**Hand-over after the visit to a contract genetics lab**

They run PCR all day and want a bench thermal cycler for 96 samples, with a heated lid and a temperature gradient across the columns for finding annealing temperatures. Other labs we supply ask for the same. Plan for 1,500 a year.

**Vessels.** 96-well plates on the SBS footprint (127.76 x 85.48 mm, 9 mm pitch, 111 x 75 mm free inside the skirt), single 0.2 ml tubes (17 degree cone), and thin-walled 0.5 ml tubes, at least 60 at a time. Seated, their tops differ in height by up to 19 mm. Loose tubes should go in and out together.

**Temperatures.** Hold 4 °C overnight, reach 95 °C, and give a gradient of 15 K. Empty, the block should peak at 3 K/s heating and 2 K/s cooling.

**Lid.** At least 40 N over a full load, or caps leak; above 150 N thin plates suffer. Nothing may condense under the caps. Locking takes one hand and at most 1 N m. The lid must stay where it is let go.

**Place.** 300 mm of bench width, 500 mm of depth with the mains plug in, back to a wall, and a shelf 400 mm above the bench under which the lid must open. One person carries it: 10 kg at most. 230 V, C13 cord, at most 600 W.

**Use.** Gloved fingers, spilt samples, wiping with 70% ethanol. Methods travel on chip cards (ISO 7810 size, ISO 7816 contacts). Safety to IEC 61010.

**Price.** Upper middle of the market. Cost counts, but after temperature performance.

**Our means.** Own machining, sheet metal work, welding, board assembly and final test. Regular suppliers for moulding, casting, extrusion, forging, rubber, springs, printing, plating and cut foam.

---

**What the temperatures ask for**

Holding 4 °C in a warm room rules out plain heaters with a fan, and a compressor is heavy and slow to reverse. Peltier modules do both jobs by reversing their current.

The rate depends on the block's heat capacity. A solid aluminium block with only its wells cut holds about 100 cm³, or 245 J/K, and 3 K/s would take 735 W. So I drill 150 stepped blind holes from below, between the wells and following their cones. That leaves about 75 cm³: 75 x 2.7 x 0.9 = 182 J/K, and 3 K/s takes about 545 W.

Three 130 W modules, 35 x 70 mm, lie under the left, middle and right thirds. They turn 390 W of electricity into heat and pump more from the sink. 120 W modules would peak at an estimated 2.8 K/s, these at 2.8 x 130 / 120 = 3.03 K/s. Two modules would give two thirds of that, and no control of the middle. With three, each third has its own sensor and bridge: equal set points give an even block, unequal ones the gradient. The supply must feed 390 W of modules, 7 W of fan and a few watts of logic, about 400 W, so I buy a 24 V, 450 W unit. The lid heater's 50 W on top would take all of its rating, so the controller pauses that heater during ramps.

The block is milled from 6061. Its body is 106.5 x 70.5 mm, to stand inside a plate's skirt. The 96 small wells have 5.6 mm mouths. Between them fit 77 wells for 0.5 ml tubes, 6.36 mm from their neighbours' centres. A mouth of 8.1 mm for the tube's barrel would break through (4.05 + 2.8 = 6.85), so I take 6.5 mm and hold only the cone. The web left at the top is 0.3 mm, which needs light cuts.

**Getting the heat out, with a wall behind**

The sink is a sawn 6063 extrusion, 200 x 124 mm, with 16 fins 40 mm high. A fan at one end would be simple, but 400 W into half of a 185 m³/h fan's free flow warms the air by 13 K, all of it between the left and right zones. I put the 120 mm fan underneath instead. It draws through the base, blows up into the fins, and the air leaves at both ends through slots in the housing's sides. Left and right then see the same air, and the wall blocks nothing. Foam between the sheet-steel duct and the housing keeps exhaust from the intake.

Two M4 screws through each module pull the block down. Disc springs give 840 N a screw, so 1,680 N on 2,420 mm² is 0.7 MPa, and they hold it as the stack expands. At 4 °C moist air would condense on the modules, so two foam frames close them in with their leads between. A PPS-GF40 deck surrounds the hot block, stands on the sink and squeezes a 2 mm gasket on the block's flange by a third. That keeps spills off the modules.

**One lid for tops that differ by 19 mm**

A latched lid with sprung heater could span the 19 mm with soft springs, but the heater would swing onto tall tubes aslant, and the hand would compress everything while latching. I shut the lid first, then latch it and lower the heater straight down.

One knob does both. The first part of its turn swings a steel hook under the deck. Two cams on its shaft push a carrier down two posts. The cams have flats 8, 12, 19 and 27.5 mm from the axis, at 0, 60, 120 and 180 degrees: open, 0.5 ml tubes, 0.2 ml tubes, plates. The heater's free position is then 32.5, 28.5, 21.5 and 13 mm above the deck. Four springs between carrier and heater take up the differences within each class. Each gives 0.8 N/mm and is preloaded by 14.7 mm, so together they press 47 N at first touch and 62 N after 4.8 mm, where shoulders stop them.

The cams press up to 18.3 mm off centre. With guide sleeves 26 mm long the carrier jams only above a friction of 26 / (2 x 18.3) = 0.71, far from acetal on stainless steel.

The clamping force pulls on hook and hinge. A plastic liner beside a 105 °C heater would creep under it, so spot-welded 2 mm steel brackets and side plates carry the load, and the PBT-GF30 liner stays out of its path. Disc springs, nested in pairs, press nylon washers on the hinge arms: 290 N x 4 faces x 4.6 mm x 0.25 is about 1.3 N m of brake. Unnested they would give half, less than the 0.85 N m of the lid's weight.

**Panel, cards and cleaning**

Separate key caps leave gaps for ethanol. I use one embossed PET foil with 23 keys, the smallest 11.5 mm across, on an aluminium plate at 45 degrees. The chip card goes in at the front through a funnel to a bought reader. The tubes' tray stands in a frame with the plate footprint and lifts out with them.

**Safety**

The mains enters through a bought C14 inlet with switch and fuses, on a galvanised chassis with an earth stud. A 125 °C fuse in the block and an 80 °C thermostat on the sink each cut the enable signal to all bridges. The lid's heater has its own thermal fuse. Covers are flame-retardant PC-ABS.

**Making and assembling 1,500 a year**

The covers and the deck carry bosses, slots and snaps that would be many pieces in sheet, so they are injection moulded, with draft and cored bosses. The cams, knob and tray are moulded too. Chassis, duct, brackets and carrier are laser-cut and bent, which needs no tools of their own; holes near bends are drilled afterwards. Shaft, posts and pins are turned. Seals are die cut. Fan, supply, modules, reader, display and heater foil are bought.

The block gets its sensors, then sink, modules and block are clamped and the deck goes over them. Chassis, supply, duct, fan and power board go into the base, and the thermal unit on top. The panel is built into the housing and plugged in on long leads before the housing closes. The lid's carrier is pressed down on the heater's springs by hand, with about 30 N, until its nuts catch. The lid is built round its welded frame, screwed to the deck, and gets its cap and finally its knob. Its set screw is reached through the hook's slot with the lid open.

**Check against the brief**

- Footprint: met, 260 x 410 mm, leaving 90 mm behind for the plug. Only 20 mm a side remains for the exhaust; whether that is enough between neighbours is to be tested.
- Shelf: met. Against 400 mm, the lid reaches 353 mm as it swings and 345 mm open, and stays within the housing's depth.
- Mass: estimated at 7.8 kg, to be weighed.
- Power: met, 500 W rated. The supply's 400 W at an efficiency of 85% take 400 / 0.85 = 470 W from the mains, against 600 W.
- 4 °C, 95 °C, gradient of 15 K: designed for 4 to 99 °C; to be tested.
- Heating: not shown, an estimated 3.03 K/s against 3, with 130 W modules (120 x 3 / 2.8 = 129) and the lid's heater paused during ramps. That is so close that it must be measured on the empty block. If it falls short, 140 W modules are the next step: with 3 x 140 + 10 = 430 W they stay within the supply's rating. Cooling: estimated 2.5 K/s, to be tested.
- Vessels: met in number, 96 and 77 wells. Loose 0.2 ml tubes go in and out together in their tray, though the pull that frees 96 wedged tubes at once is to be tested: at an estimated 2 N each that is 192 N, over twice the cycler's weight, so the frame has a notch in its right end, 12 mm wide and 3.5 mm high, for a loose lever that frees this end first (the closed lid leaves about 3 mm round the frame, too little for a fixed one). The lever, a stainless steel strip of 120 x 10 x 2 mm, comes in the box. Its tip stands on the deck, up to 10 mm inside the notch, so the 96 N that lift one end take about 96 x 10 / 100 = 10 N of the hand and don't lift the cycler. 0.5 ml tubes have no tray, so that is missed for them; they need a second one, with 77 wider holes and its own mould. Its holes and height have to be worked out on real tubes: holes that pass the barrel leave webs of 0.9 mm at most, and in this frame they would rise over 10 mm before they met the rims. The fit of 0.5 ml caps side by side is to be tested; the tallest already touch the heater at "open", so whether the hook catches with them is to be tested too.
- Lid force: met by the springs at nominal sizes, 49 to 61 N at the right setting, against 40 to 150 N. With the tallest plates and 0.2 ml tubes the cams' high point takes the springs up to 4.7 mm into their travel. Shoulders at 4.5 mm would touch there; at 4.8 mm they stay 0.1 mm clear, which is less than lid and deck may vary. The hangers' shoulders must be lowered by what a tolerance sum asks for, and that peak is then to be tested.
- Condensation: heater designed for 105 °C, and paused during ramps; to be tested.
- Locking: one hand on one knob, met. The torque is about 0.65 N m on a standard plate. On the tallest, pressure springs of 2.14 N/mm would take an estimated 1.1 N m, over the limit, which is why they have 0.8 N/mm. With these the turn is stiffest where the heater first touches such a plate. The cams then carry 47 + 14 (return springs) = 61 N, press 13.5 mm off centre and rub 23 mm below the shaft's axis, which at a friction of 0.12 makes about 61 x (13.5 + 0.12 x 23) = 990 N mm, or 0.99 N m. The guide sleeves add to that: they bear 61 x 13.5 / 26 = 32 N at each end, so even a friction of 0.1 puts 6 N more on the cams. That makes about 1.1 N m, so the limit is missed on the tallest plates. Pressure springs 1.5 mm shorter start at 42 N and take about 0.08 N m off, which is too little. The cams' last rise must be spread more evenly over its 60 degrees, and the torque then measured.
- Lid stays put: met on estimate, with 1.3 N m of brake against about 0.85 N m of weight. With the disc springs unnested, the weight would beat the brake below roughly 25 degrees and the lid would settle shut.
- Gloves, spills, ethanol: to be tested. Alkali and abrasives would harm the aluminium wells.
- Chip card: the funnel and reader suit it; to be tested.
- IEC 61010: to be tested. The open lid lays bare the block at up to 99 °C and the heater at 105 °C; the hot-surface marks they need aren't in the model yet.
- Cost: not costed; pieces, moulds and assembly have to be priced for 1,500 a year before release.

The second tray, for 0.5 ml tubes, is not yet in the model that follows, nor is the loose lever. Release waits until both are built in and the cycler is tried with full loads.

One weakness stays open: the knob has no slip clutch. Forced past the vessel's setting, it presses rigidly on the tubes. A clutch between knob and shaft, or another device that keeps the force under 150 N, has to be worked out before release.

design.py (build123d, millimetres) builds the pieces and their assembly, and ends with product, the parts list, where each made piece names the folder of its shop programs. Its other words: bodies: what moves as one, the first standing still; joins: how the copies of a body hold; joints: a tree, each at 0 in the pose drawn; after: joints that move first; holds_by: the pair that keeps a setting, or hand, or load; stops: copies that meet at the end of a range; followers: pushed along until they touch; springs: their two ends; order: each copy with the way it comes from, and how far; show: about six seconds of the product at work; comes_out: pulls right out; yearly: how many are made in a year; spec: the ratings, loads, sizes and flows of such a product; harnesses: wires and cables with their ends, holds and runs, cut to length. Part 1 of 3:

FILE: design.py
"""Gradient thermal cycler, 96 wells, with a heated lid that one knob locks and lowers."""

from functools import cache
from math import asin, atan, copysign, cos, degrees, hypot, radians, sin, sqrt, tan

from build123d import *


# Housing and base; y = 0 is the front, z = 0 the bench
WIDTH, DEPTH, RIM_Z, DECK_Z, BLOCK_Y = 260, 410, 27, 172, 187
SLOPE_Z = 69  # where the 45 degree panel meets the front
WALL, DRAFT, EDGE_R = 3.5, 1.5, 6
VENT_Y, VENT_PITCH, VENTS, VENT_X = 116, 6, 24, 114.5
VENT_Z = 122  # lower end of the slots
REAR_RIM_Z = 58  # the rear wall is cut back for the base
BASE_W, BASE_D, BASE_Z, BASE_TOP, BASE_WALL = 248.5, 398.5, 18, 62, 3
FLOOR_Z = BASE_Z + BASE_WALL
FOOT_H, POST_D = 4, 26
FEET = [(x, y) for x in (-87.5, 87.5) for y in (35, DEPTH - 35)]
TOWERS = [(-109, 60, 108), (109, 60, 108), (-45, 391, 152), (45, 391, 152)]
TOWER_TOP = 2.5
CARD_Z, GUIDE_W, GUIDE_TOP = 38, 78, 39.5
GUIDE_END, GUIDE_ROOF, CARD_GAP, FUNNEL = 23.4, 4.6, 1.1, 5.5  # the roof begins behind the housing's wall
GUIDE_SCREWS = [(-35.5, 17), (35.5, 17)]
READER_Y, READER_Z, READER_W = 48, 35, 54.5
READER_SCREWS = [(-36, READER_Y), (36, READER_Y)]

# Panel: u across, v up the slope from the recess's lower edge
PANEL_Y, PANEL_W, PANEL_H = 6, 228, 130
PANEL = Plane((0, PANEL_Y, SLOPE_Z + PANEL_Y), (1, 0, 0), (0, -1, 1))
FOIL_T, PLATE_T, EMBOSS = 0.3, 1.5, 0.7
LCD_V, LCD_W, LCD_H, PANE_LAP = 88, 134, 38, 3
KEY, KEY_U, KEY_V, ROW_V, WIDE_KEY, ARROW = 11.5, 14.5, 15, 13, 17.5, (-19.5, 28)
START, DIGITS_U, EDIT_U = (42, 16), 62, -92.5
SQUARE_KEYS = [(DIGITS_U + i * KEY_U, ROW_V + j * KEY_V) for j in range(4) for i in range(3)] + [(EDIT_U + i * KEY_U, ROW_V + j * KEY_V) for j in (0, 3) for i in range(2)]
WIDE_KEYS = [(START[0], ROW_V + j * KEY_V) for j in (2, 3)]
ARROW_KEYS = [(ARROW[0] + i * KEY_U, ARROW[1] + j * KEY_U) for i, j in ((-1, 0), (1, 0), (0, -1), (0, 1))]
SMALL_KEYS = SQUARE_KEYS + WIDE_KEYS + ARROW_KEYS
PANEL_STUDS = [(u, v) for u in (-109, 109) for v in (20, 110)]
CONTROL_W, CONTROL_H, CONTROL_V, CONTROL_GAP, PCB_T = 200, 56, 35, 6, 1.6
CONTROL_POSTS = [(-85, 35), ARROW, (24, 35), (DIGITS_U + KEY_U / 2, ROW_V + KEY_V / 2), (DIGITS_U + 1.5 * KEY_U, ROW_V + 2.5 * KEY_V)]
LCD_GAP, LCD_POSTS = 10, [(u, LCD_V + v) for u in (-80, 80) for v in (-19, 19)]
SWITCH_H, KEY_TRAVEL = 6.5, 0.25

# Chassis, duct and supply
SHEET, CHASSIS_T, CHASSIS_Z, CHASSIS_W, CHASSIS_Y0, CHASSIS_Y1 = 1.5, 2, 28.5, 238, 122, 380
CHASSIS_TOP = CHASSIS_Z + CHASSIS_T
LEG_H, LEGS, INTAKE = 30, [(x, y) for x in (-74, 74) for y in (-46, 46)], 110
CHASSIS_SCREWS = [(x + copysign(14, x), BLOCK_Y + y) for x, y in LEGS] + [(72, 372)]
DUCT_Z, DUCT_X, DUCT_WING, DUCT_LEDGE, FAN_LEAD_Z = CHASSIS_TOP + LEG_H, 88, 121, 51.5, 34
FAN, FAN_T, FAN_PITCH, FAN_BORE, FAN_HUB = 120, 38, 105, 115.6, 54
FAN_SCREWS = [(x, y) for x in (-FAN_PITCH / 2, FAN_PITCH / 2) for y in (-FAN_PITCH / 2, FAN_PITCH / 2)]
BAFFLE_T, BAFFLE_X, BAFFLE_PRESS = 6, 113, 2.2  # foam between duct and housing, so that no exhaust returns to the fan
POWER_W, POWER_H, POWER_Z, POWER_GAP = 170, 90, 93, 8
POWER_POSTS, POWER_SOCKET = [(u, v) for u in (-79, 79) for v in (-20, 38)], (-70, 1)
SUPPLY_L, SUPPLY_W, SUPPLY_H, SUPPLY_AT = 180, 97, 41, (-28, 330)
SUPPLY_SCREWS = [(x, y) for x in (-60, 60) for y in (-25, 25)]
TERMINALS, TERMINAL_Z = {"+V": -28.5, "-V": -19, "PE": 9.5, "N": 19, "L": 28.5}, 27
INLET_X, INLET_Y, INLET_Z, INLET_W, INLET_H = 97, 397.5, 62, 27.5, 47.5
EARTH_AT, RING_T, LOCK_T, NUT_T = (105, 305), 0.8, 0.5, 3.2
EARTH_RINGS = [CHASSIS_TOP, CHASSIS_TOP + RING_T + LOCK_T + NUT_T]  # the inlet's earth lies lowest, under a nut of its own

# The toggle of the inlet's switch, one for each pole; depths are from the rocker's pivot
ROCKER_Z, ROCKER_TILT, ROCKER_HEEL, ROCKER_PIN, ROCKER_PIN_L = 2, 9, (8.2, 3), 1.2, 16
POLES, STEM_W, STEM_L, PLUNGER_R, PLUNGER_L = (-3.5, 3.5), 5, 8.5, 1.5, 5
BLADE_L, BLADE_W, BLADE_T, BLADE_SLOPE = 11, 3, 0.6, 10
ROCKER_SPRING = dict(wire=0.4, outer=2.8, active_coils=6, free_length=7, fitted_length=5, ends="closed")
NOSE = ROCKER_SPRING["fitted_length"] + PLUNGER_L - PLUNGER_R
CREST = (NOSE * cos(radians(ROCKER_TILT + BLADE_SLOPE)) + PLUNGER_R) / cos(radians(BLADE_SLOPE))
PLUNGER_LIFT = NOSE + PLUNGER_R - CREST

# Thermal unit; from here on the origin is the middle of the block, on the deck
DECK = Pos(0, BLOCK_Y, DECK_Z)
DECK_W, DECK_Y0, DECK_Y1, DECK_T, DECK_GAP = 153, -75, 100, 2, 0.7
LEDGE_W, DECK_SEAL_T, DECK_SQUEEZE = 6, 4, 1.2  # the ledge presses a seal under the housing's top
DECK_LEDGE = DECK_SQUEEZE - DECK_SEAL_T - WALL
WELL_PITCH, WELL_CONE = 9, 17  # tube 0.2 hole
SMALL_WELL = (5.6, 10.2)  # mouth, depth
LARGE_WELL = (6.5, 13)  # takes the cone of a 0.5 ml tube; a mouth of 8.1 for its barrel would break into the four small wells round it
SMALL_GRID, LARGE_GRID = (12, 8), (11, 7)
BLOCK_L, BLOCK_W, BLOCK_TOP, BLOCK_R = 106.5, 70.5, 11, 3  # inside the skirt of an SBS plate
FLANGE_L, FLANGE_W, FLANGE_T, GASKET_T, GASKET_EASE, SQUEEZE = 118, 80, 2.5, 2, 0.2, 0.65
FLANGE_TOP = -DECK_T - GASKET_T + SQUEEZE
BLOCK_Z = FLANGE_TOP - FLANGE_T
GRAPHITE_T, MODULE_L, MODULE_W, MODULE_T, MODULE_HOLE = 0.2, 35, 70, 3.3, 4.5
ZONES, LEAD_PITCH = [k * 4 * WELL_PITCH for k in (-1, 0, 1)], 2.5
MODULE_SEAL_T, MODULE_ROOM = 2.5, (2 * ZONES[2] + MODULE_L + 1, MODULE_W + 1)  # two frames shut the modules in, the leads between them
SENSORS, GROOVE_W, GROOVE_D = [k * WELL_PITCH for k in (-4.5, 0.5, 4.5)], 2, 1.6
CUTOUT_X, CUTOUT_W, CUTOUT_L, CUTOUT_R = -WELL_PITCH, 5, 14, 1.1
CLAMP_Y = 2.5 * WELL_PITCH
CLAMPS = [(x, y) for x in ZONES for y in (-CLAMP_Y, CLAMP_Y)]  # two through each module
CLAMP_HOLE, CLAMP_THREAD, STACK_H, WASHER_T = 4.3, 7, 4.95, 0.8  # 0.45 of squeeze gives 840 N a screw, 0.7 MPa on the modules
DISC_T, DISC_H = 0.4, 0.45  # under the deck's screws
CORE_D, CORE_DEPTH = 4.2, 8  # blind holes that lighten the block
CORE_STEPS = [(5.2, 4.3), (CORE_D, CORE_DEPTH), (3, 11.8)]  # diameter and depth, following the wells' cones
SINK_TOP = BLOCK_Z - MODULE_T - 2 * GRAPHITE_T
SINK_L, SINK_W, SINK_BASE, FIN_H, FIN_T = 200, 124, 10, 40, 2
FINS = sorted(s * y for s in (-1, 1) for y in (3, 9, 15, 29, 35, 41, 55, 61))  # the wide gaps take the screws
DECK_SCREWS = [(x, y) for x in (-58, -21, 21, 58) for y in (-47.5, 47.5)]
SINK_SCREW_X, SINK_THREAD = 90, 10
SINK_SCREW_Z = SINK_TOP - SINK_BASE / 2
GUARD_X, GUARD_Y, SINK_SENSOR, SINK_CUTOUT = 68.5, 48, (4, 12, 3), (7.3, 20, 3.6)  # they watch the sink for loss of air
SLOT_X, SLOT_L, SLOT_W = -9.25, 11.5, 5
CUP_X, CUP_L, CUP_W, CUP_WALL = SLOT_X + 2.5, SLOT_L + 8, SLOT_W + 3, 1.5  # shuts the slot off from the modules
CABLE_X, TIE_X, LID_PLUG = 30, -20, (-8, 61, 39)
SBS_L, SBS_W, SBS_FLANGE, RACK_H, RACK_WALL = 127.76, 85.48, 6.1, 16, 1.5  # SBS plate
RACK_L, RACK_W, TRAY_Z, TRAY_T = 124, 81.8, 12, 1.5

# Lid
LID_Z, LID_WALL, LID_OPEN = 1.5, 2.5, 95
HINGE_Y, HINGE_Z, HINGE_X, HINGE_PIN, HINGE_BACK = 76, 15, 59, 6, 10
NYLON_T, SHIM_T, HINGE_DISCS, HINGE_DISC_T, HINGE_DISC_H = 1.6, 1, 4, 0.35, 0.5  # 290 N on four nylon faces brake the lid with 1.3 N m
HINGE_PAIR = HINGE_DISC_H + HINGE_DISC_T  # two discs nested
HINGE_SCREWS, BUMPERS = [(-46, HINGE_Y), (46, HINGE_Y)], [(-50, 135), (50, 135)]
SURROUND_W, LIP_Y, CHEEK_Z, CHEEK_RIBS = 204, -81, 44.5, (5, 42, 55)
LID_SLOPE = SLOPE_Z + BLOCK_Y - DECK_Z  # the cheeks continue the panel's slope
CAP_W, CAP_Y, CAP_Z, CAP_TOP, CAP_CHAMFER, BARB_Y = 152.5, -71, 4, 90.5, 12, 25
LINER_W, LINER_Y0, LINER_Y1, TAB_X, TAB_W = 152, -70.5, 68.5, 60, 13
POCKET_L, POCKET_W, POCKET_TOP = 133, 92, 32
STEEL, FOOT_Z, BRACKET_Y, FOOT_Y, SHOULDER_Z, UPRIGHT_X, SIDE_X, SIDE_LEG = 2, 12, 51, 67.5, 31, 30, 71.5, 35
FOOT_TOP, ROOT_Z = FOOT_Z + STEEL, FOOT_Z + 2 * STEEL
FRONT_SCREWS = [(-23, -60), (12, -60)]
REAR_SCREWS = [(-24, 61), (24, 61)]
LUGS = [(x, y) for x in (-67.5, 67.5) for y in (-61, 61)]
POSTS, POST_ROD, POST_L = [(-46, -60), (46, 60)], 6, 63
SLEEVE_D, SLEEVE_L, SLEEVE_FLANGE, SLEEVE_SCREW = 10, 26, 2.5, 9
SLEEVE_BORE = (POST_ROD + 0.3, POST_ROD + 1)  # at its narrow end; long toward the other bracket, so the posts need no aligning
SLEEVE_SCREWS = [(x + k * SLEEVE_SCREW, y) for x, y in POSTS for k in (-1, 1)]
HANGERS, HANGER_D, HANGER_STOP = [(x, y) for x in (-42, 42) for y in (-37, 37)], 5, 6.5
KNOB_Z, KNOB_Y, KNOB_D, KNOB_SKIRT, GRIP_H = 51, -70, 41.5, 8, 15
HUB_R, HUB_FLAT, HUB_L, HUB_LAND, HUB_SCREW, STOP_W, STOP_R = 8, 5.5, 15.8, 3.5, 10.5, 16, 14
SCREW_LEAN = 7  # with the knob at open, the set screw points through the hook's slot
SHAFT_D, SHAFT_FLAT, SHAFT_Y0, SHAFT_Y1, JOURNAL_D = 8, 3, -67, 59, 6
SHAFT_FRONT, SHAFT_SHOULDER = -BRACKET_Y + 3, BRACKET_Y - 1
CAM_CLIP, END_CLIP, CLIP_T, CLIP_GROOVE = 6, 5, 0.7, 0.8  # DIN 6799
RUN, CHAMFER, HEAD_D = 0.05, 0.4, 8  # turned pieces: running play, lead-in, heads
FRONT_SEAT, BUSH_SEAT, UNDERSIZE = SHAFT_D + 2, JOURNAL_D + 2, 0.5  # reamed for the bushes, and laser-cut so much smaller
CAM_FLATS = [8, 12, 19, 27.5]  # open; 0.5 ml tubes with their tops 29 to 32.5 over the deck; 0.2 ml tubes, 22 to 26; plates, 13.5 to 17.5
KNOB_STEP, TICK_R, TICK_L, TICK_W, TICK_D = 60, 23.5, 14, 0.6, 0.3
CAM_Y, CAM_T, CAM_HUB, CAM_BACK = 37.5, 8, 8, 7
CLIPS = [(CAM_T / 2 + CAM_HUB - CAM_Y + 0.45, CAM_CLIP), (CAM_Y - CAM_T / 2 - 0.45, CAM_CLIP), (BRACKET_Y + STEEL + 1.45, END_CLIP)]  # place, size
SHAFT_FLATS = [(SHAFT_Y0, KNOB_Y + HUB_L), (-CAM_Y - CAM_T / 2 - 0.1, SHAFT_SHOULDER)]
CARRIER_Z, CARRIER_W, STRIP_X, WING_X, WING_RISE = KNOB_Z - CAM_FLATS[0] - STEEL, 86, 27, 58, 12
WING_Z = CARRIER_Z + WING_RISE
SLEEVE_Z = WING_Z - SLEEVE_FLANGE
STROKE = CAM_FLATS[-1] - CAM_FLATS[0]
HEATER_L, HEATER_W, HEATER_T, HEATER_Z, HEATER_LEAD_X, HEATER_LEAD_Y = 126, 84, 3, 32.5, 45, -16
HEATER_TOP = HEATER_Z + HEATER_T
HEATER_TRAVEL = 4.8  # from 47 N to 62 N at the hangers' shoulders
HANGER_L, HANGER_BORE, POST_THREAD, POST_HOLE = WING_Z + STEEL - HEATER_TOP, 3.2, 7.5, 9.5
HANGER_STEP = HANGER_L - STEEL - HEATER_TRAVEL
PIVOT_X, PIVOT_Z, PIVOT_D, PIVOT_COLLAR, END_PLAY = -7, 33, 6, 1.3, 0.2
PIVOT_L, PIVOT_BORE, COLLAR_D = PIVOT_COLLAR + STEEL + 2 * END_PLAY, 4.2, 9
PIN_L, PIN_HEAD = 2 * NYLON_T + STEEL + SHIM_T + HINGE_DISCS // 2 * HINGE_PAIR, 1.5
HOOK_Y = -BRACKET_Y - STEEL - PIVOT_COLLAR - END_PLAY - STEEL / 2
HOOK_SWING = degrees(asin((HUB_R - HUB_FLAT - PIVOT_X) / hypot(PIVOT_X, KNOB_Z - PIVOT_Z)) - atan(-PIVOT_X / (KNOB_Z - PIVOT_Z)))
ANCHOR_X, ANCHOR_Z, EAR_X = -31, 22, -14.5  # the hook's spring
LOOP_X = (ANCHOR_X - 1.75, EAR_X + 2.25)  # its crossed loops reach round the screw and through the ear's hole
RETURN_SPRING = dict(wire=0.6, outer=8.4, active_coils=14, free_length=62, fitted_length=SLEEVE_Z - FOOT_TOP, ends="closed")
PRESSURE_SPRING = dict(wire=0.8, outer=8.8, active_coils=8.75, free_length=32.2, fitted_length=WING_Z - HEATER_TOP, ends="closed")
HOOK_SPRING = dict(wire=0.5, outer=4.5, active_coils=17.25, free_length=16.5, fitted_length=LOOP_X[1] - LOOP_X[0], ends="hooks")

UP = (Align.CENTER, Align.CENTER, Align.MIN)
DOWN = (Align.CENTER, Align.CENTER, Align.MAX)


def lean(height, angle):
    return abs(height) * tan(radians(angle))


def facing(at, way, x_dir=None):
    return Plane(origin=at, x_dir=x_dir, z_dir=way).location


def boss(d, root, end, draft=0.5):
    """A drafted round boss or hole along z, d across at its free end."""
    with BuildPart() as part:
        with BuildSketch(Plane.XZ):
            Polygon((0, root), (d / 2 + lean(end - root, draft), root), (d / 2, end), (0, end), align=None)
        revolve(axis=Axis.Z)
    return part.part


def rib(length, width, root, end, draft=0.5, r=0):
    """A drafted rib or pocket along z, length x width at its free end."""
    with BuildPart() as part:
        for z, more in ((root, lean(end - root, draft)), (end, 0)):
            with BuildSketch(Plane.XY.offset(z)):
                RectangleRounded(length + 2 * more, width + 2 * more, r + more) if r else Rectangle(length + 2 * more, width + 2 * more)
        loft(ruled=True)
    return part.part


def hull(profile, width, rim, draft, r, inset=0):
    """A cover's rounded body from its side profile, or with inset the room inside it."""
    with BuildPart() as part:
        with BuildSketch(Plane.YZ):
            Polygon(*profile, align=None)
            offset(amount=-inset, kind=Kind.INTERSECTION) if inset else None
        extrude(amount=width, both=True)
        with BuildSketch(Plane.XZ):
            half = width / 2 - inset
            Polygon((-half - lean(50, draft), rim - 50), (half + lean(50, draft), rim - 50), (half - lean(200, draft), rim + 200), (-half + lean(200, draft), rim + 200), align=None)
        extrude(amount=2 * DEPTH, both=True, mode=Mode.INTERSECT)
        fillet([e for e in part.edges() if e.bounding_box().max.Z > rim], r - inset)
        split(bisect_by=Plane.XY.offset(rim))
    return part.part


def bend(centre, first, second, length, t):
    """A quarter bend in sheet, inner radius t, between two directions from its centre."""
    with BuildPart() as part:
        with BuildSketch(Plane(centre, first, Vector(first).cross(Vector(second)))):
            Circle(2 * t)
            Circle(t, mode=Mode.SUBTRACT)
            Rectangle(2 * t, 2 * t, align=Align.MIN, mode=Mode.INTERSECT)
        extrude(amount=length / 2, both=True)
    return part.part


def mirrored(half):
    """An outline that is symmetric about x = 0, from its right half."""
    return [*half, *[(-x, y) for x, y in reversed(half)]]


def turned(*outline):
    with BuildPart() as part:
        with BuildSketch(Plane.XZ):
            Polygon(*outline, align=None)
        revolve(axis=Axis.Z)
    return part.part


# ---------------------------------------------------------------- housing and base
def housing_hull(inset=0):
    low, front = RIM_Z - 20, lean(SLOPE_Z - RIM_Z, DRAFT)
    side = [(-lean(20, DRAFT), low), (DEPTH + lean(20, DRAFT), low), (DEPTH - lean(DECK_Z - RIM_Z, DRAFT), DECK_Z), (DECK_Z - SLOPE_Z, DECK_Z), (front, SLOPE_Z + front)]
    return hull(side, WIDTH, RIM_Z, DRAFT, EDGE_R, inset)


@cache
def housing_room():
    with BuildPart() as room:
        add(housing_hull(WALL))
        for x, y, z in TOWERS:
            with Locations((x, y)):
                add(boss(8.5, DECK_Z, z), mode=Mode.SUBTRACT)
                add(boss(3.2, z, z + 16))
        add(rib(GUIDE_W + 1.5, 16, RIM_Z, GUIDE_TOP + 0.6, 3))  # card guide
        with Locations((0, DEPTH)):
            add(rib(WIDTH - 28, 16, RIM_Z, REAR_RIM_Z, 3))
        with Locations((INLET_X, DEPTH)):
            add(rib(31, 18, RIM_Z, INLET_Z + 27, 1.5))
    return room.part


def make_housing(drilled=True):
    with BuildPart() as housing:
        add(housing_hull())
        add(housing_room(), mode=Mode.SUBTRACT)
        depth = FOIL_T + PLATE_T
        with BuildSketch(PANEL.offset(-depth)):  # the panel's recess; its upper edge is chamfered to leave the mould
            with Locations((0, PANEL_H / 2)):
                Rectangle(PANEL_W + 1, PANEL_H + 1)
        with BuildSketch(PANEL.offset(depth)):
            with Locations((0, PANEL_H / 2 + 1.1 * depth)):
                Rectangle(PANEL_W + 1.4, PANEL_H + 1 + 2.2 * depth)
        loft(ruled=True, mode=Mode.SUBTRACT)
        with Locations((0, 54.5)):
            add(rib(206, 84, DECK_Z, SLOPE_Z), mode=Mode.SUBTRACT)
        with Locations((0, BLOCK_Y + (DECK_Y0 + DECK_Y1) / 2)):
            add(rib(DECK_W + 2 * DECK_GAP, DECK_Y1 - DECK_Y0 + 2 * DECK_GAP, DECK_Z + 1, DECK_Z - 5, 1, 2 + DECK_GAP), mode=Mode.SUBTRACT)
        with Locations(*[(side * (VENT_X + 10), VENT_Y + k * VENT_PITCH) for side in (-1, 1) for k in range(VENTS)]):
            add(rib(19, 2.5, DECK_Z + 1, VENT_Z, 0.6), mode=Mode.SUBTRACT)
        if drilled:
            with Locations(*[PANEL.location * Pos(u, v) for u, v in PANEL_STUDS]):
                Cylinder(1.7, 2 * WALL + 1, mode=Mode.SUBTRACT)
    return housing.part


@cache
def tower_bores():
    with BuildPart() as bores:
        for x, y, z in TOWERS:
            with Locations((x, y)):
                add(boss(10, BASE_Z, z - TOWER_TOP, 0.8))
            with Locations((x, y, z)):
                Cylinder(2.3, TOWER_TOP, align=DOWN)
    return bores.part


@cache
def base_room():
    with BuildPart() as room:
        with Locations((0, DEPTH / 2)):
            add(rib(BASE_W - 2 * BASE_WALL, BASE_D - 2 * BASE_WALL, BASE_TOP, FLOOR_Z, 1, 1.5))
        with Locations(*FEET):
            add(boss(POST_D - 2 * BASE_WALL, FLOOR_Z, FOOT_H + BASE_WALL, 1))
        with Locations(*[(0, y) for y in (CHASSIS_Y0 + 3, 252, 290, 340)]):  # ribs under the chassis
            add(rib(200, 1.8, FLOOR_Z, CHASSIS_Z), mode=Mode.SUBTRACT)
        for places, top in ((CHASSIS_SCREWS, CHASSIS_Z), (GUIDE_SCREWS, GUIDE_TOP - 2), (READER_SCREWS, READER_Z)):
            with Locations(*places):
                add(boss(7.5, FLOOR_Z, top), mode=Mode.SUBTRACT)
                add(boss(2.6, top, FLOOR_Z - 0.8))
        with Locations((0, 6)):
            add(rib(GUIDE_W + 1.5, 10, BASE_TOP, RIM_Z - 0.5, 3))
        with Locations((INLET_X, DEPTH - 6)):
            add(rib(28, 10, BASE_TOP, INLET_Z - 27, 3))
    return room.part


def make_base():
    with BuildPart() as base:
        with Locations((0, DEPTH / 2)):
            add(rib(BASE_W, BASE_D, BASE_TOP, BASE_Z, 1, 4.5))
        with Locations(*FEET):
            add(boss(POST_D, BASE_Z, FOOT_H, 1))
        add(base_room(), mode=Mode.SUBTRACT)
        for x, y, z in TOWERS:
            with Locations((x, y)):
                add(boss(14.5, FLOOR_Z, z, 0.8))
        add(tower_bores(), mode=Mode.SUBTRACT)
        with BuildSketch(Plane.XY.offset(BASE_Z)):  # air intakes for the fan and the supply
            with Locations((0, BLOCK_Y)), GridLocations(7, 38, 16, 3):
                Rectangle(4, 34)
            with Locations((0, 390)), GridLocations(7, 1, 9, 1):
                Rectangle(4, 16)
        extrude(amount=BASE_WALL, mode=Mode.SUBTRACT)
    return base.part


def card_guide_room():
    with BuildPart() as room:
        with Locations((0, 22.5)):
            add(rib(GUIDE_W + 20, 40, RIM_Z, CARD_Z - 2.7, 1))
        for x, y in GUIDE_SCREWS:
            with Locations((x, y + 10)):
                add(rib(8.2, 30, RIM_Z, GUIDE_TOP - 2, 1))
    return room.part


def card_funnel():
    """Narrows to the reader's mouth; ISO 7810 card, 54 x 0.76."""
    with BuildPart() as funnel:
        for before in (0, 45):
            with BuildSketch(Plane.XZ.offset(before - GUIDE_END - 0.2)):
                half, floor = READER_W / 2 - 0.1 + lean(before, FUNNEL), CARD_Z - CARD_GAP / 2 - lean(before, 0.7)
                Polygon(*mirrored([(half, floor), (half, CARD_Z + CARD_GAP / 2 + lean(before, FUNNEL))]), align=None)
        loft(ruled=True)
    return funnel.part


def make_card_guide():
    with BuildPart() as guide:
        with Locations((0, (0.6 + GUIDE_END) / 2)):
            add(rib(GUIDE_W - 0.4, GUIDE_END - 0.6, RIM_Z, GUIDE_TOP, 1))
        with Locations((0, (GUIDE_ROOF + GUIDE_END - 0.2) / 2)):
            add(rib(63, GUIDE_END - GUIDE_ROOF - 0.2, GUIDE_TOP, GUIDE_TOP + 4, 1))
        split(bisect_by=Plane((0, GUIDE_END, CARD_Z + CARD_GAP / 2 + 2), z_dir=(0, lean(1, FUNNEL), 1)), keep=Keep.BOTTOM)
        add(card_guide_room(), mode=Mode.SUBTRACT)
        add(card_funnel(), mode=Mode.SUBTRACT)
        with Locations(*GUIDE_SCREWS):
            Cylinder(1.9, 2 * GUIDE_TOP + 2, mode=Mode.SUBTRACT)
    return guide.part


# ---------------------------------------------------------------- panel
def make_panel_plate():
    with BuildPart() as plate:
        with BuildSketch():
            with Locations((0, PANEL_H / 2)):
                RectangleRounded(PANEL_W, PANEL_H, 1)
            with Locations((0, LCD_V)):
                RectangleRounded(LCD_W + 2 * PANE_LAP + 0.6, LCD_H + 2 * PANE_LAP + 0.6, 1, mode=Mode.SUBTRACT)
            for places, d in (([*SMALL_KEYS, START], 9.5), (CONTROL_POSTS + LCD_POSTS, 4.2), (PANEL_STUDS, 3)):
                with Locations(*places):
                    Circle(d / 2, mode=Mode.SUBTRACT)
        extrude(amount=PLATE_T)
    return plate.part


def key_domes():
    with BuildPart() as domes:
        for places, width in ((SQUARE_KEYS, KEY), (WIDE_KEYS, WIDE_KEY)):
            with Locations(*places):
                add(rib(width - 2 * EMBOSS, KEY - 2 * EMBOSS, 0, EMBOSS, 45, 1))
        for places, d in ((ARROW_KEYS, KEY), ([START], WIDE_KEY)):
            with Locations(*places):
                add(boss(d - 2 * EMBOSS, 0, EMBOSS, 45))
    return domes.part


def make_keypad_foil():
    with BuildPart() as foil:
        with BuildSketch():
            with Locations((0, PANEL_H / 2)):
                RectangleRounded(PANEL_W, PANEL_H, 1)
            with Locations((0, LCD_V)):
                RectangleRounded(LCD_W, LCD_H, 1, mode=Mode.SUBTRACT)
        extrude(amount=FOIL_T)
        add(Pos(0, 0, FOIL_T) * key_domes())
        add(key_domes(), mode=Mode.SUBTRACT)
    return foil.part


def make_window():
    with BuildPart() as window:
        with BuildSketch():
            RectangleRounded(LCD_W + 2 * PANE_LAP, LCD_H + 2 * PANE_LAP, 1)
        extrude(amount=PLATE_T)
    return window.part


def circuit_board(width, height, holes):
    with BuildPart() as board:
        with BuildSketch():
            Rectangle(width, height)
            with Locations(*holes):
                Circle(1.6, mode=Mode.SUBTRACT)
        extrude(amount=PCB_T)
    return board.part


def make_control_board():
    return circuit_board(CONTROL_W, CONTROL_H, [(u, v - CONTROL_V) for u, v in CONTROL_POSTS])


def make_power_board():
    with BuildPart() as board:
        add(circuit_board(POWER_W, POWER_H, POWER_POSTS))
        with Locations((POWER_SOCKET[0], POWER_SOCKET[1] - 6)), GridLocations(12.3, 1, 2, 1):  # pegs of the Mega-Fit header
            Hole(1.5)
    return board.part


# ---------------------------------------------------------------- chassis and thermal unit
def make_chassis():
    t, tangent, flange = CHASSIS_T, INLET_Y - 2 * CHASSIS_T, 62
    left = CHASSIS_W / 2 - flange
    with BuildPart() as chassis:
        with BuildSketch():
            Polygon((-CHASSIS_W / 2, CHASSIS_Y0), (CHASSIS_W / 2, CHASSIS_Y0), (CHASSIS_W / 2, tangent), (left, tangent), (left, CHASSIS_Y1), (-CHASSIS_W / 2, CHASSIS_Y1), align=None)
            fillet([v for v in vertices() if v.Y < tangent - 1], 3)
            with Locations((0, BLOCK_Y)):
                RectangleRounded(INTAKE, INTAKE, 35, mode=Mode.SUBTRACT)
            supply = [(SUPPLY_AT[0] + x, SUPPLY_AT[1] + y) for x, y in SUPPLY_SCREWS]
            for places, d in ((CHASSIS_SCREWS, 4), ([(x, BLOCK_Y + y) for x, y in LEGS], 5.4), (supply, 4.5), ([EARTH_AT], 4)):
                with Locations(*places):
                    Circle(d / 2, mode=Mode.SUBTRACT)
        extrude(amount=t)
        add(bend((left + flange / 2, tangent, 2 * t), (0, 0, -1), (0, 1, 0), flange, t))
        with BuildSketch(Plane.XZ.offset(-INLET_Y)):
            with Locations((left, 2 * t)):
                Rectangle(flange, 61, align=Align.MIN)
            fillet(vertices().group_by(Axis.Y)[-1], 3)
            with Locations((INLET_X, INLET_Z - CHASSIS_Z)):
                RectangleRounded(INLET_W, INLET_H, 1, mode=Mode.SUBTRACT)  # IEC 60320 C14 inlet with switch
        extrude(amount=t)
    return chassis.part


def make_duct():
    """An open box round the fan; its ledges and wings lead the air from the fins to the side vents."""
    t, top, side = SHEET, DECK_Z + SINK_TOP - 1 - DUCT_Z, SINK_W / 2
    long, short, end = DUCT_X - t - 2, side - t - 2, side - 0.4
    with BuildPart() as duct:
        with BuildSketch():
            Polygon(*mirrored([(long, t - side), (DUCT_X - t, -short), (DUCT_X - t, short), (long, side - t)]), align=None)
            for x in range(-50, 51, 10):  # finger guard
                with Locations((x, 0)):
                    SlotCenterToCenter(2 * round(sqrt((FAN_BORE / 2 - 5) ** 2 - x**2)), 8, rotation=90, mode=Mode.SUBTRACT)
            for places, d in ((FAN_SCREWS, 5.5), (LEGS, 4.5)):
                with Locations(*places):
                    Circle(d / 2, mode=Mode.SUBTRACT)
        extrude(amount=t)
        for s in (-1, 1):
            add(bend((0, s * (side - t), 2 * t), (0, 0, -1), (0, s, 0), 2 * long, t))
            with BuildSketch(Plane.XZ.offset(-s * (side + t / 2))):
                Polygon(*mirrored([(long, 2 * t), (long, 5), (DUCT_X + t, 10), (DUCT_X + t, DUCT_LEDGE - 2), (DUCT_WING, DUCT_LEDGE - 2), (DUCT_WING, top)]), align=None)
                fillet([v for v in vertices() if v.Y > 20], 2)
                with Locations(*[(x, DECK_Z + SINK_SCREW_Z - DUCT_Z) for x in (-SINK_SCREW_X, SINK_SCREW_X)]):
                    Circle(2.25, mode=Mode.SUBTRACT)
                if s > 0:
                    with Locations(*[(u, POWER_Z - DUCT_Z + v) for u, v in POWER_POSTS]):
                        Circle(2.1, mode=Mode.SUBTRACT)
            extrude(amount=t / 2, both=True)
            add(bend((s * (DUCT_X - t), 0, 2 * t), (0, 0, -1), (s, 0, 0), 2 * short, t))
            with BuildSketch(Plane.YZ.offset(s * (DUCT_X + t / 2))):
                Polygon(*mirrored([(short, 2 * t), (short, 5), (end, 8), (end, DUCT_LEDGE - 2 * t)]), align=None)
                if s > 0:
                    with Locations((0, FAN_LEAD_Z)):
                        Circle(6, mode=Mode.SUBTRACT)
            extrude(amount=t / 2, both=True)
            add(bend((s * (DUCT_X + 2 * t), 0, DUCT_LEDGE - 2 * t), (-s, 0, 0), (0, 0, 1), 2 * end, t))
            with Locations((s * (DUCT_X + 2 * t + DUCT_WING) / 2, 0, DUCT_LEDGE)):
                Box(DUCT_WING - DUCT_X - 2 * t, 2 * end, t, align=DOWN)
    return duct.part


def wall_x(z):
    """The inside of the housing's side wall, and as much more as the foam gives."""
    return WIDTH / 2 - WALL - lean(z - RIM_Z, DRAFT) + BAFFLE_PRESS


LEDGE_SEAL = (BAFFLE_T, (wall_x(DUCT_Z + DUCT_LEDGE) - BAFFLE_X, SINK_W - 0.2, 1))


def wing_seal_outline():
    low, top, tongue, x = DUCT_Z + DUCT_LEDGE - 2, DECK_Z - WALL + BAFFLE_PRESS, DECK_Z + SINK_TOP, SINK_SCREW_X + 7
    start = DECK_W / 2 + LEDGE_W + 0.5
    return [(x, low), (wall_x(low), low), (wall_x(top - 3), top - 3), (wall_x(top) - 3, top), (start, top), (start, tongue), (x, tongue)]


def make_wing_seal():
    with BuildPart() as seal:
        with BuildSketch():
            Polygon(*wing_seal_outline(), align=None)
        extrude(amount=BAFFLE_T)
    return seal.part


def make_ledge_seal():
    return foam_frame(*LEDGE_SEAL)


def sink_section(top=0):
    teeth = [p for y in FINS for p in ((y - FIN_T / 2, -SINK_BASE), (y - FIN_T / 2, -SINK_BASE - FIN_H), (y + FIN_T / 2, -SINK_BASE - FIN_H), (y + FIN_T / 2, -SINK_BASE))]
    return [(-SINK_W / 2, top), *teeth[1:-1], (SINK_W / 2, top)]


def make_heat_sink():
    with BuildPart() as sink:
        with BuildSketch(Plane.YZ):
            Polygon(*sink_section(), align=None)
        extrude(amount=SINK_L / 2, both=True)
        with Locations(*CLAMPS, *DECK_SCREWS):
            Hole(CLAMP_HOLE / 2, SINK_BASE + 1)
        with Locations(*[facing((x, s * SINK_W / 2, -SINK_BASE / 2), (0, s, 0)) for x in (-SINK_SCREW_X, SINK_SCREW_X) for s in (-1, 1)]):
            add(turned((0, 0), (2, 0), (2, -SINK_THREAD), (1.65, -SINK_THREAD), (1.65, -SINK_THREAD - 2), (0, -SINK_THREAD - 3)), mode=Mode.SUBTRACT)  # M4
    return sink.part


def wells(columns, rows):
    return [((i - (columns - 1) / 2) * WELL_PITCH, (j - (rows - 1) / 2) * WELL_PITCH) for j in range(rows) for i in range(columns)]


def cores():
    """The places between the wells that no sensor, cut-out or screw takes."""
    places = wells(SMALL_GRID[0], LARGE_GRID[1]) + wells(LARGE_GRID[0], SMALL_GRID[1])
    return [(x, y) for x, y in places if not ((x, y) in CLAMPS or x in SENSORS and y >= 0 or abs(x - CUTOUT_X) < CUTOUT_W and y > FLANGE_W / 2 - CUTOUT_L - CORE_D)]


def make_block():
    with BuildPart() as block:
        with BuildSketch(Plane.XY.offset(BLOCK_Z)):
            RectangleRounded(FLANGE_L, FLANGE_W, BLOCK_R)
        extrude(amount=FLANGE_T)
        with BuildSketch(Plane.XY.offset(FLANGE_TOP)):
            RectangleRounded(BLOCK_L, BLOCK_W, BLOCK_R)
        extrude(amount=BLOCK_TOP - FLANGE_TOP)
        for places, (mouth, depth) in ((wells(*SMALL_GRID), SMALL_WELL), (wells(*LARGE_GRID), LARGE_WELL)):
            with Locations(*places):
                add(boss(mouth - 2 * lean(depth, WELL_CONE / 2), BLOCK_TOP, BLOCK_TOP - depth, WELL_CONE / 2), mode=Mode.SUBTRACT)
        with BuildSketch(Plane.XY.offset(BLOCK_Z)):  # grooves for the sensors and the cut-out
            with Locations(*[(x, FLANGE_W / 2) for x in SENSORS]):
                SlotCenterToCenter(FLANGE_W, GROOVE_W, rotation=90)
            with Locations((CUTOUT_X, FLANGE_W / 2)):
                RectangleRounded(CUTOUT_W, 2 * CUTOUT_L + 2, CUTOUT_R)
        extrude(amount=GROOVE_D, mode=Mode.SUBTRACT)
        for places, d, depth in (*[(cores(), *step) for step in CORE_STEPS], (CLAMPS, 3.3, CORE_DEPTH + 0.5), (CLAMPS, 4, CLAMP_THREAD)):  # the last two: M4
            with Locations(*[(x, y, BLOCK_Z) for x, y in places]):
                Cylinder(d / 2, depth, align=UP, mode=Mode.SUBTRACT)
    return block.part


def foam_frame(t, outside, inside=None):
    """outside and inside: length, width, corner radius."""
    with BuildPart() as frame:
        with BuildSketch():
            RectangleRounded(*outside)
            RectangleRounded(*inside, mode=Mode.SUBTRACT) if inside else None
        extrude(amount=t)
    return frame.part


# Thickness, outside, inside
GASKET = (GASKET_T, *[(length + GASKET_EASE, width + GASKET_EASE, BLOCK_R) for length, width in ((FLANGE_L, FLANGE_W), (BLOCK_L, BLOCK_W))])
MODULE_SEAL = (MODULE_SEAL_T, (FLANGE_L, FLANGE_W, BLOCK_R), (*MODULE_ROOM, 1))
DECK_SEAL = (DECK_SEAL_T, *[(DECK_W + 2 * more, DECK_Y1 - DECK_Y0 + 2 * more, 2 + more) for more in (LEDGE_W - 0.2, 0.3)])
LATCH_SEAL = (GASKET_T, (CUP_L + 1, CUP_W + 1, CUP_WALL))


def make_gasket():
    return foam_frame(*GASKET)


def make_module_seal():
    return foam_frame(*MODULE_SEAL)


def make_deck_seal():
    return foam_frame(*DECK_SEAL)


def make_latch_seal():
    return foam_frame(*LATCH_SEAL)


def deck_room():
    return Pos(0, (DECK_Y0 + DECK_Y1) / 2) * rib(DECK_W - 2 * DECK_T, DECK_Y1 - DECK_Y0 - 2 * DECK_T, DECK_LEDGE - DECK_T, -DECK_T, 1, 1)


def make_deck():
    """The block's frame: it stands on the sink, seals round the block, catches the hook and carries the hinge."""
    ledge, foot, cup = DECK_LEDGE, SINK_TOP, SINK_TOP + GASKET_T - SQUEEZE
    with BuildPart() as skirt:
        add(rib(FLANGE_L + 5.4, FLANGE_W + 5.4, -DECK_T, foot, r=2.5))
        add(rib(FLANGE_L + 0.6, FLANGE_W + 0.6, foot, -DECK_T, r=0.5), mode=Mode.SUBTRACT)
        with Locations(*[(x, FLANGE_W / 2 + 2) for x in ZONES]):  # ways out for the leads
            add(rib(26, 6, foot, -DECK_T), mode=Mode.SUBTRACT)
    with BuildPart() as deck:
        with Locations((0, (DECK_Y0 + DECK_Y1) / 2)):
            add(rib(DECK_W, DECK_Y1 - DECK_Y0, ledge, 0, 1, 2))
            add(rib(DECK_W + 2 * LEDGE_W, DECK_Y1 - DECK_Y0 + 2 * LEDGE_W, ledge - DECK_T, ledge, 1, 2 + LEDGE_W))
        add(deck_room(), mode=Mode.SUBTRACT)
        add(skirt.part)
        for s in (-1, 1):  # ribs from the hinge to the screws
            with Locations((s * DECK_SCREWS[-1][0], HINGE_Y - 1)):
                add(rib(1.5, 47, -DECK_T, foot))
            with Locations((s * (DECK_SCREWS[-1][0] - 4), HINGE_Y)):
                add(rib(8, 1.5, -DECK_T, foot))
        with Locations((CUP_X, HOOK_Y)):
            add(rib(CUP_L, CUP_W, -DECK_T, cup, r=1))
            add(rib(CUP_L - 2 * CUP_WALL, CUP_W - 2 * CUP_WALL, cup, -DECK_T), mode=Mode.SUBTRACT)
        with Locations(*DECK_SCREWS, *HINGE_SCREWS):
            add(boss(10, -DECK_T, foot))
        with Locations(*[(x, y, foot) for x, y in DECK_SCREWS]):
            Cylinder(2.5, 7.2, align=UP, mode=Mode.SUBTRACT)  # M4 inserts
        with Locations(*HINGE_SCREWS):
            Cylinder(2.5, 7.2, align=DOWN, mode=Mode.SUBTRACT)
        with BuildSketch():
            RectangleRounded(BLOCK_L + 1.6, BLOCK_W + 1.6, BLOCK_R + 0.8)
            with Locations((SLOT_X, HOOK_Y)):
                Rectangle(SLOT_L, SLOT_W)
            with Locations((CABLE_X, HINGE_Y)):
                Circle(4)
        extrude(amount=-DECK_T, mode=Mode.SUBTRACT)
    return deck.part


def tray_frame_room():
    with BuildPart() as room:
        add(rib(SBS_L - 2 * RACK_WALL - 0.1, SBS_W - 2 * RACK_WALL - 0.1, 0, SBS_FLANGE - RACK_WALL, r=1.5))
        add(rib(RACK_L - 2 * RACK_WALL, RACK_W - 2 * RACK_WALL, 0, TRAY_Z - 2, r=0.8))
        with Locations((SBS_L / 2, 0)):
            add(rib(8, 12, 0, 3.5, 3))  # notch for the loose lever that frees wedged tubes
    return room.part


def make_tray_frame():
    with BuildPart() as frame:
        add(rib(SBS_L - 0.1, SBS_W - 0.1, 0, SBS_FLANGE, r=3))
        add(rib(RACK_L - 0.2, RACK_W - 0.2, SBS_FLANGE, RACK_H, r=2))
        add(tray_frame_room(), mode=Mode.SUBTRACT)
        add(rib(RACK_L - 2 * RACK_WALL - 0.2, RACK_W - 2 * RACK_WALL - 0.2, RACK_H, TRAY_Z, r=0.6), mode=Mode.SUBTRACT)
        add(rib(BLOCK_L + 1.2, BLOCK_W + 1.2, TRAY_Z, TRAY_Z - 2, r=BLOCK_R), mode=Mode.SUBTRACT)
    return frame.part


def make_tube_tray():
    with BuildPart() as tray:
        add(rib(RACK_L - 2 * RACK_WALL - 1, RACK_W - 2 * RACK_WALL - 1, 0, TRAY_T, 1, 1))
        with Locations(*wells(*SMALL_GRID)):
            Cylinder(3.2, TRAY_T, align=UP, mode=Mode.SUBTRACT)  # pitch 9, under the rim of a 0.2 ml tube
        for pitch, counts, size in (((2 * WELL_PITCH, 1), (5, 1), (0.5, RACK_W - 7)), ((1, 2 * WELL_PITCH), (1, 3), (RACK_L - 7, 0.5))):  # fine ribs mark off the wells in fours
            with Locations((0, 0, TRAY_T)), GridLocations(*pitch, *counts):
                Box(*size, 0.25, align=UP)
    return tray.part


# ---------------------------------------------------------------- lid
def lid_back(z):
    """The lid's back leans so that it lies level on the bumpers when open."""
    slant = tan(radians(LID_OPEN - 90))
    return HINGE_Y + HINGE_BACK * hypot(1, slant) - (z - HINGE_Z) * slant, z


def swing_room():
    with BuildPart() as room:
        with BuildSketch(Plane.YZ):
            Polygon((HINGE_Y + 4.5, LID_Z), (HINGE_Y + 10.5, 9), (DEPTH, 9), (DEPTH, LID_Z), align=None)
        extrude(amount=WIDTH, both=True)
    return room.part


def surround_hull(inset=0):
    side = [(-20 - LID_SLOPE, -20), lid_back(-20), lid_back(CHEEK_Z), (CHEEK_Z - LID_SLOPE, CHEEK_Z)]
    return hull(side, SURROUND_W, LID_Z, 2, 3.5, inset)


@cache
def surround_room():
    with BuildPart() as room:
        add(surround_hull(LID_WALL))
        add(rib(CAP_W + 5, 240, CHEEK_Z, FOOT_TOP, 1), mode=Mode.SUBTRACT)  # the walls beside the cap
        with Locations((0, CAP_Y)):  # the lip's rear wall
            add(rib(CAP_W + 5, 5, CHEEK_Z, LID_Z + LID_WALL + 0.2, 1), mode=Mode.SUBTRACT)
            add(rib(2 * TAB_X - TAB_W - 2, 5.2, CHEEK_Z, LID_Z, 1), mode=Mode.SUBTRACT)
        with Locations(*[(s * (CAP_W / 2 + 17), y) for s in (-1, 1) for y in CHEEK_RIBS]):
            add(rib(30, 1.1, CHEEK_Z, LID_Z + 1.5), mode=Mode.SUBTRACT)
        with Locations(*[(s * TAB_X + k * (TAB_W / 2 + 1.2), CAP_Y - 7) for s in (-1, 1) for k in (-1, 1)]):
            add(rib(1.5, 12, FOOT_Z, LID_Z), mode=Mode.SUBTRACT)  # pockets for the liner's tabs
        add(swing_room())
    return room.part


def make_lid_surround():
    with BuildPart() as surround:
        add(surround_hull())
        split(bisect_by=Plane.XZ.offset(-LIP_Y), keep=Keep.BOTTOM)
        add(surround_room(), mode=Mode.SUBTRACT)
        with Locations((0, CAP_Y - 0.3 + 100)):
            add(rib(CAP_W + 0.5, 200, CHEEK_Z + 1, LID_Z, 1), mode=Mode.SUBTRACT)
        with Locations(*[(x * 1.05, y, FOOT_TOP) for x, y in LUGS]):
            Box(14.5, 9, LID_WALL, align=UP)
        with Locations(*[(x, y, FOOT_TOP) for x, y in LUGS]):
            Cylinder(1.6, LID_WALL, align=UP, mode=Mode.SUBTRACT)
    return surround.part


def cap_hull(inset=0):
    crease = CAP_Y + lean(CAP_TOP - CAP_CHAMFER - CAP_Z, 1)
    side = [(CAP_Y - lean(20, 1), CAP_Z - 20), lid_back(CAP_Z - 20), lid_back(CAP_TOP), (crease + CAP_CHAMFER, CAP_TOP), (crease, CAP_TOP - CAP_CHAMFER)]
    return hull(side, CAP_W, CAP_Z, 1, 3.5, inset)


@cache
def cap_room():
    with BuildPart() as room:
        add(cap_hull(LID_WALL))
        add(swing_room())
        with Locations((0, HINGE_Y + 8)):
            add(rib(2 * HINGE_X + 12, 16, CAP_Z, HINGE_Z + 9, 3))
        with Locations(*[(x * 1.1, y) for x, y in LUGS]):
            add(rib(10, 9.4, CAP_Z, FOOT_TOP + LID_WALL + 0.2, 3))
    return room.part


def knob_hole():
    with BuildPart() as hole:
        with Locations(Plane.XZ.location * Pos(0, KNOB_Z)):
            add(boss(KNOB_D + 1.5, 140, -KNOB_Y - 5, 1))
    return hole.part


def barbs(width, top):
    with BuildPart() as ribs:
        with Locations(*[(s * (CAP_W / 2 - 0.5), y) for s in (-1, 1) for y in (-BARB_Y, BARB_Y)]):
            add(rib(width, 14, CAP_Z, top))
    return ribs.part


def barb_ramps():
    with BuildPart() as ramps:
        for s in (-1, 1):
            with BuildSketch(Plane.XZ):
                Polygon(*[(s * (CAP_W / 2 + x), z) for x, z in ((0.1, CAP_Z), (3, CAP_Z), (3, FOOT_Z), (1.4, FOOT_Z))], align=None)
            extrude(amount=DEPTH, both=True)
        add(barbs(8, FOOT_TOP - 0.2), mode=Mode.INTERSECT)
    return ramps.part


def make_lid_cap():
    with BuildPart() as cap:
        add(cap_hull())
        add(barbs(3.6, FOOT_TOP - 0.2))  # they snap under the surround's walls
        with Locations(*[(s * (CAP_W / 2 - 1), y) for s in (-1, 1) for y in (-BARB_Y, BARB_Y)]):
            add(rib(2.5, 10, FOOT_Z, FOOT_TOP + 4))  # lands that centre the cap
        add(barb_ramps(), mode=Mode.SUBTRACT)
        add(cap_room(), mode=Mode.SUBTRACT)
        add(knob_hole(), mode=Mode.SUBTRACT)
        with BuildSketch(Plane((0, CAP_Y + lean(KNOB_Z - CAP_Z, 1), KNOB_Z), (1, 0, 0), (0, -1, lean(1, 1)))):  # a tick for each setting of the knob
            for angle in range(0, len(CAM_FLATS) * KNOB_STEP, KNOB_STEP):
                tip = Vector(TICK_R, 0).rotate(Axis.Z, angle)
                with Locations(tip / 2):
                    SlotCenterToCenter(TICK_R, TICK_W, rotation=angle)
                with Locations(tip + (copysign(TICK_L / 2, tip.X), 0)):
                    SlotCenterToCenter(TICK_L, TICK_W)
        extrude(amount=-TICK_D, mode=Mode.SUBTRACT)
    return cap.part


def liner_room():
    with BuildPart() as room:
        add(rib(POCKET_L - 0.5, POCKET_W - 0.5, LID_Z, POCKET_TOP, r=3))
        with Locations(*FRONT_SCREWS):
            add(boss(6.4, 0, FOOT_Z - 3))
    return room.part

def make_lid_liner():
    top, length = LID_Z + LID_WALL, LINER_Y1 - LINER_Y0
    with BuildPart() as liner:
        with BuildSketch(Plane.XY.offset(LID_Z)):
            with Locations((0, (LINER_Y0 + LINER_Y1) / 2)):
                RectangleRounded(LINER_W, length, 5)
            with Locations((-TAB_X, LINER_Y0), (TAB_X, LINER_Y0)):
                Rectangle(TAB_W, 10)
        extrude(amount=LID_WALL)
        with BuildSketch():  # the bead that lands on the deck
            with Locations((0, (LINER_Y0 + LINER_Y1) / 2)):
                RectangleRounded(LINER_W, length, 5)
                RectangleRounded(LINER_W - 4, length - 4, 3, mode=Mode.SUBTRACT)
        extrude(amount=LID_Z)
        add(rib(POCKET_L + 3.5, POCKET_W + 3.5, top, POCKET_TOP, r=5))
        with Locations(*FRONT_SCREWS):
            add(boss(10, top, FOOT_Z))
            Cylinder(1.7, FOOT_Z, align=UP, mode=Mode.SUBTRACT)
        add(liner_room(), mode=Mode.SUBTRACT)
        for x, y in LUGS + REAR_SCREWS:
            with Locations((x, y)):
                add(boss(6.5, top, FOOT_TOP if (x, y) in LUGS and y > 0 else FOOT_Z))
                add(boss(2.2, FOOT_TOP, top - 1.1), mode=Mode.SUBTRACT)
        with Locations((SLOT_X, HOOK_Y - 1.5, LID_Z)):  # for the hook, and a key to the knob's set screw
            Box(SLOT_L, SLOT_W + 3, LID_WALL, align=UP, mode=Mode.SUBTRACT)
    return liner.part


# Holes that are drilled after bending: place, way in, diameter, depth of the tap
FRONT_HOLES = [((x, y, FOOT_Z), (0, 0, 1), 3.4, 0) for x, y in POSTS + LUGS if y < 0] + [((x, y, FOOT_Z), (0, 0, 1), 4.2, 0) for x, y in FRONT_SCREWS] + [((ANCHOR_X, -BRACKET_Y, ANCHOR_Z), (0, -1, 0), 3, STEEL + 2)]
REAR_HOLES = [((x, y, FOOT_Z), (0, 0, 1), 3.4, 0) for x, y in POSTS + REAR_SCREWS if y > 0]


def drill(holes):
    for at, way, d, _ in holes:
        with Locations(facing(at, way)):
            Cylinder(d / 2, STEEL, align=UP, mode=Mode.SUBTRACT)


def make_front_bracket(drilled=True):
    t, half, root, tab = STEEL, 72.5, ROOT_Z, KNOB_Z + STOP_R
    with BuildPart() as bracket:
        with BuildSketch(Plane.XY.offset(FOOT_Z)):
            Polygon(*mirrored([(half, -FOOT_Y), (half, -BRACKET_Y - 2 * t)]), align=None)
            fillet(vertices().group_by(Axis.Y)[0], 2)
        extrude(amount=t)
        add(bend((0, -BRACKET_Y - 2 * t, root), (0, 0, -1), (0, 1, 0), 2 * half, t))
        with BuildSketch(Plane.XZ.offset(BRACKET_Y)):
            Polygon(*mirrored([(half, root), (half, SHOULDER_Z), (UPRIGHT_X, SHOULDER_Z), (UPRIGHT_X, 38), (STOP_W / 2, tab - 5), (STOP_W / 2, tab - t)]), align=None)
            fillet([v for v in vertices() if root + 1 < v.Y < tab - 4], 1.5)
            for x, z, d in ((0, KNOB_Z, FRONT_SEAT - (0 if drilled else UNDERSIZE)), (PIVOT_X, PIVOT_Z, 5.4)):
                with Locations((x, z)):
                    Circle(d / 2, mode=Mode.SUBTRACT)
        extrude(amount=t)
        add(bend((0, -BRACKET_Y - 2 * t, tab - t), (0, 1, 0), (0, 0, 1), STOP_W, t))
        with Locations((0, -BRACKET_Y - 2 * t, tab)):  # the knob's stop
            Box(STOP_W, 11.5, t, align=(Align.CENTER, Align.MAX, Align.MIN))
        with Locations((PIVOT_X - 1, HOOK_Y + 2, FOOT_Z)):  # way for the hook and the key
            Box(16, 16, 8, align=UP, mode=Mode.SUBTRACT)
        drill(FRONT_HOLES if drilled else [])
    return bracket.part
